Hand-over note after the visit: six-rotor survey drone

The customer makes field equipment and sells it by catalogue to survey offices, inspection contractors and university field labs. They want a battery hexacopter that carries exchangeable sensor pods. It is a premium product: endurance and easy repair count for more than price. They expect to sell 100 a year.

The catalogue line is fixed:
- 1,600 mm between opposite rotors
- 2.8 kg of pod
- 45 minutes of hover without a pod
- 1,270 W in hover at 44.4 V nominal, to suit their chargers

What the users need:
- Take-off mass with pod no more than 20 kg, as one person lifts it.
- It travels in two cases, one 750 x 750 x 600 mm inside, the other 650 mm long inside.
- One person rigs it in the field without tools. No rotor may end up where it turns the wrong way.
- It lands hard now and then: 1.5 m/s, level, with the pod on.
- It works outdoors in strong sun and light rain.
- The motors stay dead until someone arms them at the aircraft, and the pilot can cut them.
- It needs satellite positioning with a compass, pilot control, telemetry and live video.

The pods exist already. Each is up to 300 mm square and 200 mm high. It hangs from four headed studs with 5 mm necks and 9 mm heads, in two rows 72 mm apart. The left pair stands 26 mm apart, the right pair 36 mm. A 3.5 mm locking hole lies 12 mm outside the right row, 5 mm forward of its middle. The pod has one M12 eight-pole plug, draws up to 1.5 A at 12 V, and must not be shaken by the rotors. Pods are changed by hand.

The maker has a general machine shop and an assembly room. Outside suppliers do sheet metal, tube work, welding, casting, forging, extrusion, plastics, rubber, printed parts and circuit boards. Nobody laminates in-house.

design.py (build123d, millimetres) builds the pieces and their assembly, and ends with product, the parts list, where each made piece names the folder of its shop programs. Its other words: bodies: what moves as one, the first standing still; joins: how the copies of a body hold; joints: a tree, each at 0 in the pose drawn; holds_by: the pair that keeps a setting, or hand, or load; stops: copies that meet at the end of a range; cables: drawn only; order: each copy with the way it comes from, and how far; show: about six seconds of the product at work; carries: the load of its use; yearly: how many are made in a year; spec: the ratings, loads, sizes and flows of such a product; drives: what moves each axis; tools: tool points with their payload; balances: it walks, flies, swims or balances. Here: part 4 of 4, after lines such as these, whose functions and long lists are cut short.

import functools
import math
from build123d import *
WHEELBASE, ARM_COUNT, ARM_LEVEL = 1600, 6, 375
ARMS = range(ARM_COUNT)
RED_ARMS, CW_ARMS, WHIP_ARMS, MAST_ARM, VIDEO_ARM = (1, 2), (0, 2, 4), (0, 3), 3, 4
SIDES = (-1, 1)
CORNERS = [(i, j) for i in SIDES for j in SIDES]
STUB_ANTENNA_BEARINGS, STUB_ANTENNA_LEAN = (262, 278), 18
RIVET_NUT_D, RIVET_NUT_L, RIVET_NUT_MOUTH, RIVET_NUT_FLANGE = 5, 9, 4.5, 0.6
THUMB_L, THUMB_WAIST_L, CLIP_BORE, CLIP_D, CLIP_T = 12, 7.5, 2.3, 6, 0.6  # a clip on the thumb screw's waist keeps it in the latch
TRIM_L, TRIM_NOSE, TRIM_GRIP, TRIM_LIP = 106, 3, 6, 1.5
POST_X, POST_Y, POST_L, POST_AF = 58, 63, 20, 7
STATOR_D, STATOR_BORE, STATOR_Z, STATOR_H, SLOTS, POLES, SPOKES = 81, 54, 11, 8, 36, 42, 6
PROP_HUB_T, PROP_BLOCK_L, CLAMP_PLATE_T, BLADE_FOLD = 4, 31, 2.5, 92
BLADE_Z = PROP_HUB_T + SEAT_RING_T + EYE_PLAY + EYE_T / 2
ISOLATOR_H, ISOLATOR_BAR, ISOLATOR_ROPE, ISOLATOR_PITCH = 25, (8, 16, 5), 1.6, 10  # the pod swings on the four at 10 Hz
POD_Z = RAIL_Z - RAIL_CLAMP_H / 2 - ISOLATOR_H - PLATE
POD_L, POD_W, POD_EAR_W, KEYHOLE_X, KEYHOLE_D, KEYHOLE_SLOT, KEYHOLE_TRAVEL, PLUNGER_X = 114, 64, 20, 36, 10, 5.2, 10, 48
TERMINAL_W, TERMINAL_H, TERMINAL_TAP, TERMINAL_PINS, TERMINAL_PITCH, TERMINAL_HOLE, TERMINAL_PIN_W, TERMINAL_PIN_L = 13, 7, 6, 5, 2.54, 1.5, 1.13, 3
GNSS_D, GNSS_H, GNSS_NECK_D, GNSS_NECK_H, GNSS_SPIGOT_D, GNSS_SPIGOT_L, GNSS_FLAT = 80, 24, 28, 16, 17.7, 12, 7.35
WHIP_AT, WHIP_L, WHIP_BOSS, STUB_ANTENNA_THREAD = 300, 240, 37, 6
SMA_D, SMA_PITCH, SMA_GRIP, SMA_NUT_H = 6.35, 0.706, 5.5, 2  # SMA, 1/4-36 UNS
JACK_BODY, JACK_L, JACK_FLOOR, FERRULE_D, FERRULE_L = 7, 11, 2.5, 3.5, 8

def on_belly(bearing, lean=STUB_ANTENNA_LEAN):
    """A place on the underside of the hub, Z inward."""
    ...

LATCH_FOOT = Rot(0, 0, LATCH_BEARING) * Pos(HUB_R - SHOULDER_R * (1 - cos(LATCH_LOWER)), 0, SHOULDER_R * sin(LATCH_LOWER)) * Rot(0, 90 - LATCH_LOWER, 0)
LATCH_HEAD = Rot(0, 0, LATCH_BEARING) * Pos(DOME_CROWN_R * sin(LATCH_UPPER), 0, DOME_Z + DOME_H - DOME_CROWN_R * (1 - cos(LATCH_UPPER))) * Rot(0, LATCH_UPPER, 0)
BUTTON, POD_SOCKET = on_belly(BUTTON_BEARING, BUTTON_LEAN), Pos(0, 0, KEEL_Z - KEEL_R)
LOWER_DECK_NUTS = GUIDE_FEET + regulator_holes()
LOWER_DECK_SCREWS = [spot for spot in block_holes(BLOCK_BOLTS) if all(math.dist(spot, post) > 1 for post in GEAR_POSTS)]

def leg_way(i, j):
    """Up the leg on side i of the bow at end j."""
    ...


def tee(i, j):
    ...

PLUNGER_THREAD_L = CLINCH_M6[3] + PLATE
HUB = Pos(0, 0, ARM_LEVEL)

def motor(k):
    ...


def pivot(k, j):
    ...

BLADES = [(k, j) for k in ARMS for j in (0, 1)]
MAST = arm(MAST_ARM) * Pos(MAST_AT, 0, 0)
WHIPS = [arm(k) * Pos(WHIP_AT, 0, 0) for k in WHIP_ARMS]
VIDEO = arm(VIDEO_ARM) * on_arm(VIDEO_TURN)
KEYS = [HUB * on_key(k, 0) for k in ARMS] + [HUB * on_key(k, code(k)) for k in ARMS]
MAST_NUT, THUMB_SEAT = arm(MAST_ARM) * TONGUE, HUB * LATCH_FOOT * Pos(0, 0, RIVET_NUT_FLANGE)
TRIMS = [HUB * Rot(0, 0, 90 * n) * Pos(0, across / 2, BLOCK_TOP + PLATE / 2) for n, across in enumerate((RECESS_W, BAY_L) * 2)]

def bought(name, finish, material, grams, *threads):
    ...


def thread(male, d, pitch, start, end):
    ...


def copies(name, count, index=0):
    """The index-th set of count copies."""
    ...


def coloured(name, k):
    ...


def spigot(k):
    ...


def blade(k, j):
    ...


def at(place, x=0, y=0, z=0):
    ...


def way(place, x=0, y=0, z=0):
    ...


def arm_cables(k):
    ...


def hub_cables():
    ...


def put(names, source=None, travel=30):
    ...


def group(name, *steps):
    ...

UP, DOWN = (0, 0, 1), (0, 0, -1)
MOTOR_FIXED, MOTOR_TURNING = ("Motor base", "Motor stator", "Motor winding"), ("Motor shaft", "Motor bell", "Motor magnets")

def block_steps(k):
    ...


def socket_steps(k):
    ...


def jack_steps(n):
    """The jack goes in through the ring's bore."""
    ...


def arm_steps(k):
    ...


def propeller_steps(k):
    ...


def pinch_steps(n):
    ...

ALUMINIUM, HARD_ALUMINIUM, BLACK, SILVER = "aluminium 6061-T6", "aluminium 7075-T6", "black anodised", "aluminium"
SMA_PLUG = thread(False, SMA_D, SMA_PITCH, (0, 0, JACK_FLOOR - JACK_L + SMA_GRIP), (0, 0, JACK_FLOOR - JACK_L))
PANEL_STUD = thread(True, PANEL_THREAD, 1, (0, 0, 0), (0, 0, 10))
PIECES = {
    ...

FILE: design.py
    "Speed controller": bought("brushless speed controller 6-14S, 60 A, potted, sensorless, with warning tone and speed feedback on its throttle lead", BLACK, "aluminium", 48),
    "Thermal pad": bought("thermal pad 46 x 32 x 1", "#9aa0b0 rubber", "silicone", 3),
    "Arm plug": bought("keyed arm plug 60 V 40 A, shrouded, potted, 2 power, 4 signal, 1 coaxial", "black plastic", "PA6", 13),
    "Arm receptacle": bought("keyed arm receptacle 60 V 40 A, floating, 2 power, 4 signal, 1 coaxial", "black plastic", "PA6", 15),
    "Battery pack": bought("high-energy LiPo battery pack 6S 22.2 V 27 Ah, 599 Wh, 170 A peak, with protection, thermistor and lifting loop", "#1c2c78 plastic", "PVC", 2550),
    "Battery strap": bought("hook-and-loop battery strap 20 x 600", "black fabric", "fabric", 12),
    "Battery inlet": bought("QS8 series adapter, two sockets, 110 A, 180 A peak", "black plastic", "PA6", 48),
    "Battery plug": bought("QS8-S anti-spark plug, 110 A, 180 A peak", "black plastic", "PA6", 20),
    "Battery terminal": bought("press-fit power terminal M5, 13 x 13, 25 pins, 250 A", "tin", "brass", 10, thread(False, 5, 0.8, (0, 0, TERMINAL_H), (0, 0, TERMINAL_H - TERMINAL_TAP))),
    "Cable lug": bought("cranked ring lug M5 for 8 AWG, crimped and sleeved", "tin", "copper", 3.5),
    "Edge trim": bought(f"gripping edge trim for 2 mm sheet, {TRIM_L} long", "black rubber", "rubber EPDM", 4),
    "Regulator 5 V": bought("step-down regulator 60 V to 5 V 3 A", BLACK, "aluminium", 14),
    "Regulator 12 V": bought("step-down regulator 60 V to 12 V 5 A", BLACK, "aluminium", 16),
    "Flight controller": bought("flight controller 5 V 2 W with IMU, barometer and a separate safety processor for its outputs", "#303238 plastic", "ABS", 30),
    "Controller damper": bought("hollow damping ball 12 x 10, wall 1, necks 5, 0.08 N/mm", "#3060c0 rubber", "silicone", 0.5),
    "Telemetry radio": bought("telemetry radio 900 MHz, 5 V 1 W, two antenna ports", "#b02020 paint", "aluminium", 18),
    "Video radio": bought("video transmitter 1.4 GHz, 12 V 4 W", "#b02020 paint", "aluminium", 22),
    "Control receiver": bought("control receiver 2.4 GHz, 5 V 0.5 W, S.BUS with failsafe flag", "black plastic", "ABS", 6),
    "Arming button": bought("momentary arming push button M12, sealed", "black plastic", "PA6", 5, PANEL_STUD),
    "Pod socket": bought("panel socket M12, 8 poles, 12 V 4 A", "nickel", "brass", 9, PANEL_STUD),
    "GNSS antenna": bought("GNSS receiver with antenna and compass, 5 V 1 W, keyed spigot for an 18 mm mast", "white plastic", "ASA", 70,
                           thread(False, 3, 0.5, (0, -GNSS_FLAT, -GNSS_SPIGOT_L / 2), (0, 6 - GNSS_FLAT, -GNSS_SPIGOT_L / 2))),
    "Antenna jack": bought("right-angle SMA bulkhead jack, crimped on its lead", "gold", "brass", 4, thread(True, SMA_D, SMA_PITCH, (0, 0, JACK_FLOOR), (0, 0, JACK_FLOOR - JACK_L))),
    "Jack nut": bought("SMA bulkhead lock nut 1/4-36", "gold", "brass", 0.4, thread(False, SMA_D, SMA_PITCH, (0, 0, 0), (0, 0, SMA_NUT_H))),
    "Telemetry antenna": bought("whip antenna 900 MHz, SMA plug with locking seal", "#30343a plastic", "TPE", 16, SMA_PLUG),
    "Video antenna": bought("whip antenna 1.4 GHz, SMA plug with locking seal", "#30343a plastic", "TPE", 15, SMA_PLUG),
    "Receiver antenna": bought("stub antenna 2.4 GHz, stud M6 x 0.75 with nylon patch", "#30343a plastic", "TPE", 4, thread(True, STUB_ANTENNA_THREAD, 0.75, (0, 0, 0), (0, 0, 7))),
    "Gear post": bought("round spacer 10 x 4.3 x 20", SILVER, "aluminium", 3.5),
    "Tray post": bought("hexagon spacer M4 x 20, male and female", SILVER, "aluminium", 2.2, thread(True, 4, 0.7, (0, 0, 0), (0, 0, -8)), thread(False, 4, 0.7, (0, 0, POST_L), (0, 0, POST_L - 9))),
    "Tube liner": bought("open cable bush for a 22 bore", "black plastic", "PA6", 0.8),
    "Lead grommet": bought("cable grommet 3 x 6 x 1.6", "black rubber", "rubber EPDM", 0.2),
    **{name: bought("spring pin ISO 8752 3 x 6", "stainless steel", "stainless spring steel 301", 0.2) for name in ("Block pin", "Tee pin")},
    "Dowel": bought("spring pin ISO 8752 3 x 10", "stainless steel", "stainless spring steel 301", 0.35),
    "Rivet nut": bought("rivet nut M3", "stainless steel", "stainless steel", 0.8, thread(False, 3, 0.5, (0, 0, -RIVET_NUT_MOUTH), (0, 0, -RIVET_NUT_L))),
    "Thumb screw": bought("captive knurled thumb screw M3 x 12, waisted, nylon patch", "stainless steel", "stainless steel", 3, thread(True, 3, 0.5, (0, 0, -THUMB_WAIST_L), (0, 0, -THUMB_L))),
    "Pod plunger": bought("index plunger M6, pin 3, stroke 5, nylon patch", "stainless steel", "stainless steel", 9, thread(True, 6, 1, (0, 0, 0), (0, 0, -PLUNGER_THREAD_L))),
    "Skid foot": bought("rubber sleeve 20 x 24 for 10 mm tube", "black rubber", "rubber EPDM", 6.5),
    "Skid pad": bought("rubber end cap for 10 mm tube", "black rubber", "rubber EPDM", 3),
    "Pod isolator": bought("wire-rope isolator 25 high, M3 at both ends, 3 N/mm, 25 N", "stainless steel", "stainless steel", 12,
                           *(thread(False, 3, 0.5, (0, 0, z), (0, 0, z + side * ISOLATOR_BAR[2])) for z, side in ((0, 1), (ISOLATOR_H, -1)))),
    "Thrust washer": bought("thrust washer 8.4 x 24 x 0.5", "white plastic", "PTFE", 0.4),
    "Seat washer": bought("thrust washer 13 x 24 x 1.5", "white plastic", "PTFE", 1),
    "Friction O-ring": {"bought": "ORING 8x1.8"},
    "Spigot O-ring": {"bought": "ORING 33.5x1.5"},
    "Collar O-ring": {"bought": "ORING 42.5x1.5"},
    "Screw clip": {"bought": "DIN6799 2.3"},
    "Board spacer": {"bought": "STANDOFF M3x6"},
    "Lower deck nut": {"bought": "CLINCH M3"},
    "Post nut": {"bought": "CLINCH M4"},
    "Plunger nut": {"bought": "CLINCH M6"},
    "Latch rivet": {"bought": "RIVET 2.5x2.5"},
    "Panel nut": {"bought": "ISO4035 M12x1"},
    "Antenna nut": {"bought": "ISO4035 M6x0.75"},
    "Pinch nut": {"bought": "ISO10511 M3"},
    "Inlet nut": {"bought": "ISO10511 M3"},
    "Inlet screw": {"bought": "ISO7380 M3x12"},
    "Pinch screw": {"bought": "ISO7380 M3x16"},
    "Light screw": {"bought": "TAPPING 2.2x6.5"},
    **{f"{name} screw, thread lock": {"bought": size} for name, size in (
        ("Lower deck", "ISO7380 M4x8"), ("Upper deck", "ISO7380 M3x8"), ("Hanger", "ISO7380 M3x12"), ("Board", "ISO7380 M3x6"), ("Socket", "ISO7380 M3x5"), ("Motor", "ISO10642 M4x10"),
        ("Speed controller", "ISO7380 M3x6"), ("Guide", "ISO7380 M3x8"), ("Regulator", "ISO7380 M3x6"), ("Tip", "ISO7380 M3x4"), ("Pod plate", "ISO7380 M3x6"),
        ("Hanger pinch", "ISO7380 M3x16"), ("Rail clamp", "ISO7380 M3x20"), ("Root", "ISO4762 M4x16"), ("Lug", "ISO7380 M5x6"),
        ("Gear", "ISO4762 M4x45"), ("Cap", "ISO4762 M4x20"), ("Tray", "ISO7380 M4x8"), ("Skid set", "ISO4026 M3x3"), ("Plug set", "ISO4026 M3x6"))},
    **{f"{name} screw, nylon patch": {"bought": size} for name, size in (("Cover", "ISO7380 M3x8"), ("Mast", "ISO7380 M3x12"), ("GNSS", "ISO7380 M3x10"))},
    "Propeller screw, thread lock": {"bought": "ISO7380 M3x25", "finish": "blackened steel"},
    "Pivot screw, thread lock": {"bought": "ISO7380 M4x10"},
}

DECK_NUTS = copies("Lower deck nut", len(LOWER_DECK_NUTS)) + copies("Post nut", 4) + copies("Board spacer", 4)

JOINS = [
    *[[strip, "Lower shell-1", "glue"] for strip in copies("Seam strip", ARM_COUNT)], *[[nut, "Upper shell-1", "crimp"] for nut in copies("Rivet nut", 2)],
    ["Dome hook-1", "Dome-1", "glue"], ["Dome hook-2", "Dome-1", "glue"],
    # The foam is self-adhesive, and these four units sit on double-sided tape that peels off for a change
    ["Dome gasket-1", "Upper shell-1", "glue"], *[[pad, "Battery tray-1", "glue"] for pad in ("Battery pad-1", *copies("Stop pad", 2))],
    ["Flight controller-1", "Controller tray-1", "glue"], ["Telemetry radio-1", "Upper deck-1", "glue"], ["Video radio-1", "Lower deck-1", "glue"], ["Control receiver-1", "Lower deck-1", "glue"],
    *[[nut, "Lower deck-1", "press"] for nut in DECK_NUTS], *[[terminal, "Distribution board-1", "press"] for terminal in copies("Battery terminal", 2)],
    *[[trim, "Upper deck-1", "clamp"] for trim in copies("Edge trim", 4)], ["Plunger nut-1", "Pod plate-1", "press"],
    # The plugs hold by their sprung contacts, and are pulled by hand
    ["Battery plug-1", "Battery inlet-1", "press"], ["Battery plug-2", "Battery inlet-1", "press"],
    # The three rings on the stubs grip both shells
    ["Antenna mast-1", "Upper shell-1", "clamp"], ["Whip clamp-1", "Upper shell-1", "clamp"], ["Whip clamp-2", "Upper shell-1", "clamp"],
    ["Arm clamp-1", coloured("arm", VIDEO_ARM), "clamp"],
    # The straps close by buckle and hook-and-loop, with no knot
    *[[strap, held, "tie"] for strap in copies("Battery strap", 2) for held in ("Battery tray-1", "Battery pack-1", "Battery pack-2")],
    # Skid feet and pads are rubber, stretched over their tubes by hand
    *[pair for n, (i, j) in enumerate(CORNERS, 1) for pair in (
        [f"Skid tee-{n}", f"Leg bow-{SIDES.index(j) + 1}", "glue"], [f"Skid pad-{n}", f"Skid-{SIDES.index(i) + 1}", "press"], [f"Bow cap-{n}", f"Leg bow-{SIDES.index(j) + 1}", "clamp"],
        [f"Rail clamp-{n}", f"Payload rail-{SIDES.index(i) + 1}", "clamp"], [f"Rail hanger-{n}", f"Payload rail-{SIDES.index(i) + 1}", "clamp"],
        [f"Tee pin-{n}", f"Skid tee-{n}", "press"], [f"Tee pin-{n}", f"Leg bow-{SIDES.index(j) + 1}", "press"], [f"Skid foot-{n}", f"Skid-{SIDES.index(i) + 1}", "press"])],
    *[pair for k in ARMS for n in [k + 1] for pair in (
        [f"Dowel-{n}", f"Root block-{n}", "press"], [f"Dowel-{n}", f"Socket-{n}", "press"], [coloured("arm", k), spigot(k), "glue"],
        [f"Spigot bung-{n}", spigot(k), "press"], [f"Cup bung-{n}", coloured("motor cup", k), "press"],
        *[[pin, held, "press"] for pin in copies("Block pin", 2, k) for held in (f"Root block-{n}", "Lower deck-1")],
        [coloured("motor cup", k), coloured("arm", k), "glue"], [f"Light lens-{n}", coloured("cup cover", k), "glue"], [f"Tube liner-{n}", f"Socket-{n}", "glue"])],
]

ORDER = [
    put("Lower deck-1"), put(DECK_NUTS, DOWN, 12),
    *[step for k in ARMS for step in block_steps(k)], put(copies("Lower deck screw, thread lock", len(LOWER_DECK_SCREWS)), DOWN, 15),
    put(copies("Hub web", ARM_COUNT), UP, 50), *[step for k in ARMS for step in socket_steps(k)],
    group("board", put("Distribution board-1"), put(copies("Battery terminal", 2), UP, 12)), put("@board", UP, 70), put(copies("Board screw, thread lock", 4), UP),
    put(copies("Cable lug", 2), UP), put(copies("Lug screw, thread lock", 2), UP),
    put(["Regulator 5 V-1", "Regulator 5 V-2", "Regulator 12 V-1", "Video radio-1", "Control receiver-1"], UP, 70), put(copies("Regulator screw, thread lock", 6), UP),
    put(copies("Controller damper", 4), UP), put("Controller tray-1", UP, 60), put("Flight controller-1", UP, 60),
    put(copies("Tray post", 4), UP, 70), put("Terminal cover-1", UP, 60), put(copies("Guide screw, thread lock", 2), UP),
    group("upper deck", put("Upper deck-1"), put(["Battery inlet-1", "Telemetry radio-1"], UP), put(copies("Inlet screw", 2), UP), put(copies("Inlet nut", 2), DOWN, 20)),
    put("@upper deck", UP), put(copies("Upper deck screw, thread lock", 24), UP, 15),
    group("belly", put("Lower shell-1"), put(copies("Seam strip", ARM_COUNT), UP, 10), put(copies("Lead grommet", 2), DOWN, 10),
          *[step for n, (name, place) in enumerate((("Arming button-1", BUTTON), ("Pod socket-1", POD_SOCKET)), 1) for step in (put(name, way(place, z=-1)), put(f"Panel nut-{n}", way(place, z=1)))],
          *[step for n, bearing in enumerate(STUB_ANTENNA_BEARINGS, 1) for step in (put(f"Receiver antenna-{n}", way(on_belly(bearing), z=-1), 15), put(f"Antenna nut-{n}", way(on_belly(bearing), z=1), 15))]),
    put("@belly", DOWN, 70),
    group("top", put("Upper shell-1"), put("Rivet nut-1", way(LATCH_FOOT, z=1), 15), put("Rivet nut-2", way(MAST_NUT, z=1), 15), put("Dome gasket-1", UP)),
    put("@top", UP, 70),
    put("Antenna mast-1", way(MAST, x=1), 140), put("Mast screw, nylon patch-1", way(MAST_NUT, z=1), 15), *pinch_steps(0), put("GNSS antenna-1", UP), put("GNSS screw, nylon patch-1", way(MAST, y=-1), 15),
    *[put(f"Key screw-{n}", way(place, z=1), 15) for n, place in enumerate(KEYS, 1)],
    *[step for n, place in enumerate(WHIPS, 1) for step in (group(f"whip clamp {n}", put(f"Whip clamp-{n}"), *jack_steps(n - 1)), put(f"@whip clamp {n}", way(place, x=1), 50), *pinch_steps(n))],
    put(copies("Gear post", 4), DOWN), put(copies("Gear beam", 2), DOWN), put(copies("Gear screw, thread lock", 4), DOWN, 50),
    put(copies("Leg bow", 2), DOWN), put(copies("Bow cap", 4), DOWN), put(copies("Cap screw, thread lock", 8), DOWN),
    *[step for n, (i, j) in enumerate(CORNERS, 1) for step in (put(f"Skid tee-{n}", [round(-v, 5) for v in leg_way(i, j)], 35), put(f"Tee pin-{n}", way(tee(i, j), x=1), 10))],
    put(copies("Skid", 2), (0, -1, 0), 450),
    *[step for n, (i, j) in enumerate(CORNERS, 1) for step in (put(f"Skid set screw, thread lock-{n}", way(tee(i, j), y=1), 10), put(f"Skid foot-{n}", (0, j, 0), 220), put(f"Skid pad-{n}", (0, j, 0)))],
    group("pod mount", put("Pod plate-1"), put("Plunger nut-1", UP, 12), put("Pod plunger-1", UP), put(copies("Pod isolator", 4), UP), put(copies("Pod plate screw, thread lock", 4), DOWN),
          put(copies("Rail clamp", 4), UP), put(copies("Payload rail", 2), (0, -1, 0), 180), put(copies("Rail clamp screw, thread lock", 4), UP),
          *[put(f"Rail hanger-{n}", (0, j, 0)) for n, (_, j) in enumerate(CORNERS, 1)]),
    put("@pod mount", DOWN, 50),
    *[put(copies("Hanger screw, thread lock", 4, n), (0, side, 0), 15) for n, side in enumerate(SIDES)], put(copies("Hanger pinch screw, thread lock", 4), DOWN),
    *[step for k in ARMS for step in arm_steps(k)],
    put("Video antenna-1", way(VIDEO, z=-1), 15), put(copies("Telemetry antenna", 2), DOWN, 15),
    put("Battery tray-1", UP, 80), put(copies("Tray screw, thread lock", 4), UP, 80), put("Battery pad-1", UP, 80),
    *[put(f"Stop pad-{n}", (-side, 0, 0), 12) for n, side in enumerate(SIDES, 1)], *[put(f"Edge trim-{n}", way(place, y=-1), 10) for n, place in enumerate(TRIMS, 1)],
    put("Battery pack-1", UP, 80), put("Battery pack-2", UP, 80),
    {"put": copies("Battery strap", 2), "in_place": "tied"},  # laid under the tray before it is screwed down, and closed now
    put(copies("Battery plug", 2), UP),
    group("lid", put("Dome-1"), put(copies("Dome hook", 2), DOWN), put("Dome latch-1", way(LATCH_HEAD, z=1)), put(copies("Latch rivet", 2), way(LATCH_HEAD, z=1), 10)),
    {"put": ["@lid"], "path": [[0, -6, 0], [0, 0, 50]]},
    put("Thumb screw-1", way(LATCH_FOOT, z=1), 15), put("Screw clip-1", way(LATCH_FOOT, y=-1), 12),
    *[step for k in ARMS for step in propeller_steps(k)],
]

product = {
    "name": "Six-rotor UAV a hexacopter drone",
    "yearly": 100,
    "pieces": PIECES,
    "bodies": {
        "frame": ["Lower deck-1"],
        **{f"rotor {k + 1}": [f"{name}-{k + 1}" for name in MOTOR_TURNING + ("Propeller hub", "Clamp plate")] + copies("Propeller screw, thread lock", 4, k)
           + [copy for name in ("Bearing inner ring", "Thrust washer", "Seat washer", "Friction O-ring", "Pivot screw, thread lock") for copy in copies(name, 2, k)] for k in ARMS},
        **{f"blade {k + 1}{'ab'[j]}": [blade(k, j)] for k, j in BLADES},
    },
    "joins": JOINS,
    # Arms, collars, dome and pod plunger are also worked by hand between flights; they stand here locked, as part of the frame
    "joints": [
        *[{"name": f"rotor {k + 1}", "type": "hinge", "on": "frame", "moves": f"rotor {k + 1}", "at": at(motor(k), z=STATOR_Z), "axis": list(DOWN if k in CW_ARMS else UP)} for k in ARMS],
        *[{"name": f"blade fold {k + 1}{'ab'[j]}", "type": "hinge", "on": f"rotor {k + 1}", "moves": f"blade {k + 1}{'ab'[j]}", "at": at(pivot(k, j), z=BLADE_Z), "axis": list(UP),
           "range": [-BLADE_FOLD, BLADE_FOLD], "holds_by": [f"Friction O-ring-{2 * k + j + 1}", blade(k, j)]} for k, j in BLADES],
    ],
    "stops": [{"joint": f"blade fold {k + 1}{'ab'[j]}", "at": side * BLADE_FOLD, "between": [blade(k, j), f"Propeller hub-{k + 1}"]} for k, j in BLADES for side in SIDES],
    # Each rotor, bell and propeller together, is balanced to 10 g mm. There is no idle: the run-up from rest to hover passes the pod's 10 Hz and the arms' modes on the ground.
    "drives": [{"joint": f"rotor {k + 1}", "by": [f"Motor stator-{k + 1}", f"Motor magnets-{k + 1}"], "rated": 1.4, "peak": 2.6, "speed": 3480 * 6} for k in ARMS],
    "tools": [{"on": "Pod plate-1", "at": at(HUB, x=KEYHOLE_X - KEYHOLE_D, z=POD_Z), "payload_kg": 2.8}],
    "carries": [{"on": ["Pod plate-1"], "newtons": 28}],
    "balances": True,

    # Main rail: two 6S packs in series, each with its protection, 44.4 V (50.4 V full), 29 A in hover and 162 A with all six motors at their peak.
    # 8 AWG from the packs to the anti-spark plugs, which are the isolator, and on to two lugs on the distribution board, under their cover. No main fuse: its failure would drop the aircraft.
    # Each motor: 27 A at peak from its 60 A speed controller in the cup, by three phase leads; a 14 AWG pair on an XT60, fused at 30 A, and a signal lead reach it through the arm's plug. No brakes, no encoders.
    # 5 V, 3 A, twice: fused feeds from the board to two regulators, a lead from each to the flight controller, which feeds GNSS, telemetry radio and receiver by their own leads.
    # 12 V, 5 A: a fused feed to the third regulator, and back through the board to three fuses: 0.75 A for the six arm lights (in the signal leads), 1 A for the video radio, 2 A for the pod socket.
    # The flight controller reads current and voltage from the board, and sends it the six throttle signals. The pod's data lead ends on the flight controller, its video lead on the video radio.
    # Stop: the flight controller's safety processor drives the six throttles, each on a core of its own, and starts with them off; every speed controller shuts its motor off without a signal.
    # A long press of the arming button, on a lead of its own, arms or disarms it with the rotors at rest; the state is latched, so a broken lead changes nothing in flight.
    # The same processor decodes the receiver's S.BUS. The pilot's motor cut latches all throttles off until the next arming; without valid frames it won't arm, and in flight it returns and lands.
    # The whips' coaxial leads end in MMCX plugs at the radios, which pass the grommets' holes.
    # Signal and low-power leads have several cores in one sheath, and are drawn as one, without their plugs and their slack for service
    "cables": [cable for k in ARMS for cable in arm_cables(k)] + hub_cables(),
    "order": ORDER,
    "show": [
        {"move": {f"rotor {k + 1}": 360 for k in ARMS}, "seconds": 2},
        {"light": True, "seconds": 0.5},
        {"move": {f"rotor {k + 1}": 2520 for k in ARMS}, "seconds": 3.5, "steady": True},
    ],
    "spec": {"grams": 13000, "volts": 44.4, "watts": 1270, "run_hours": 0.75, "use": "outdoor",
             "loads": [{"on": "Motor base-1", "newtons": 87, "way": list(UP), "at": at(motor(0))}]},
}
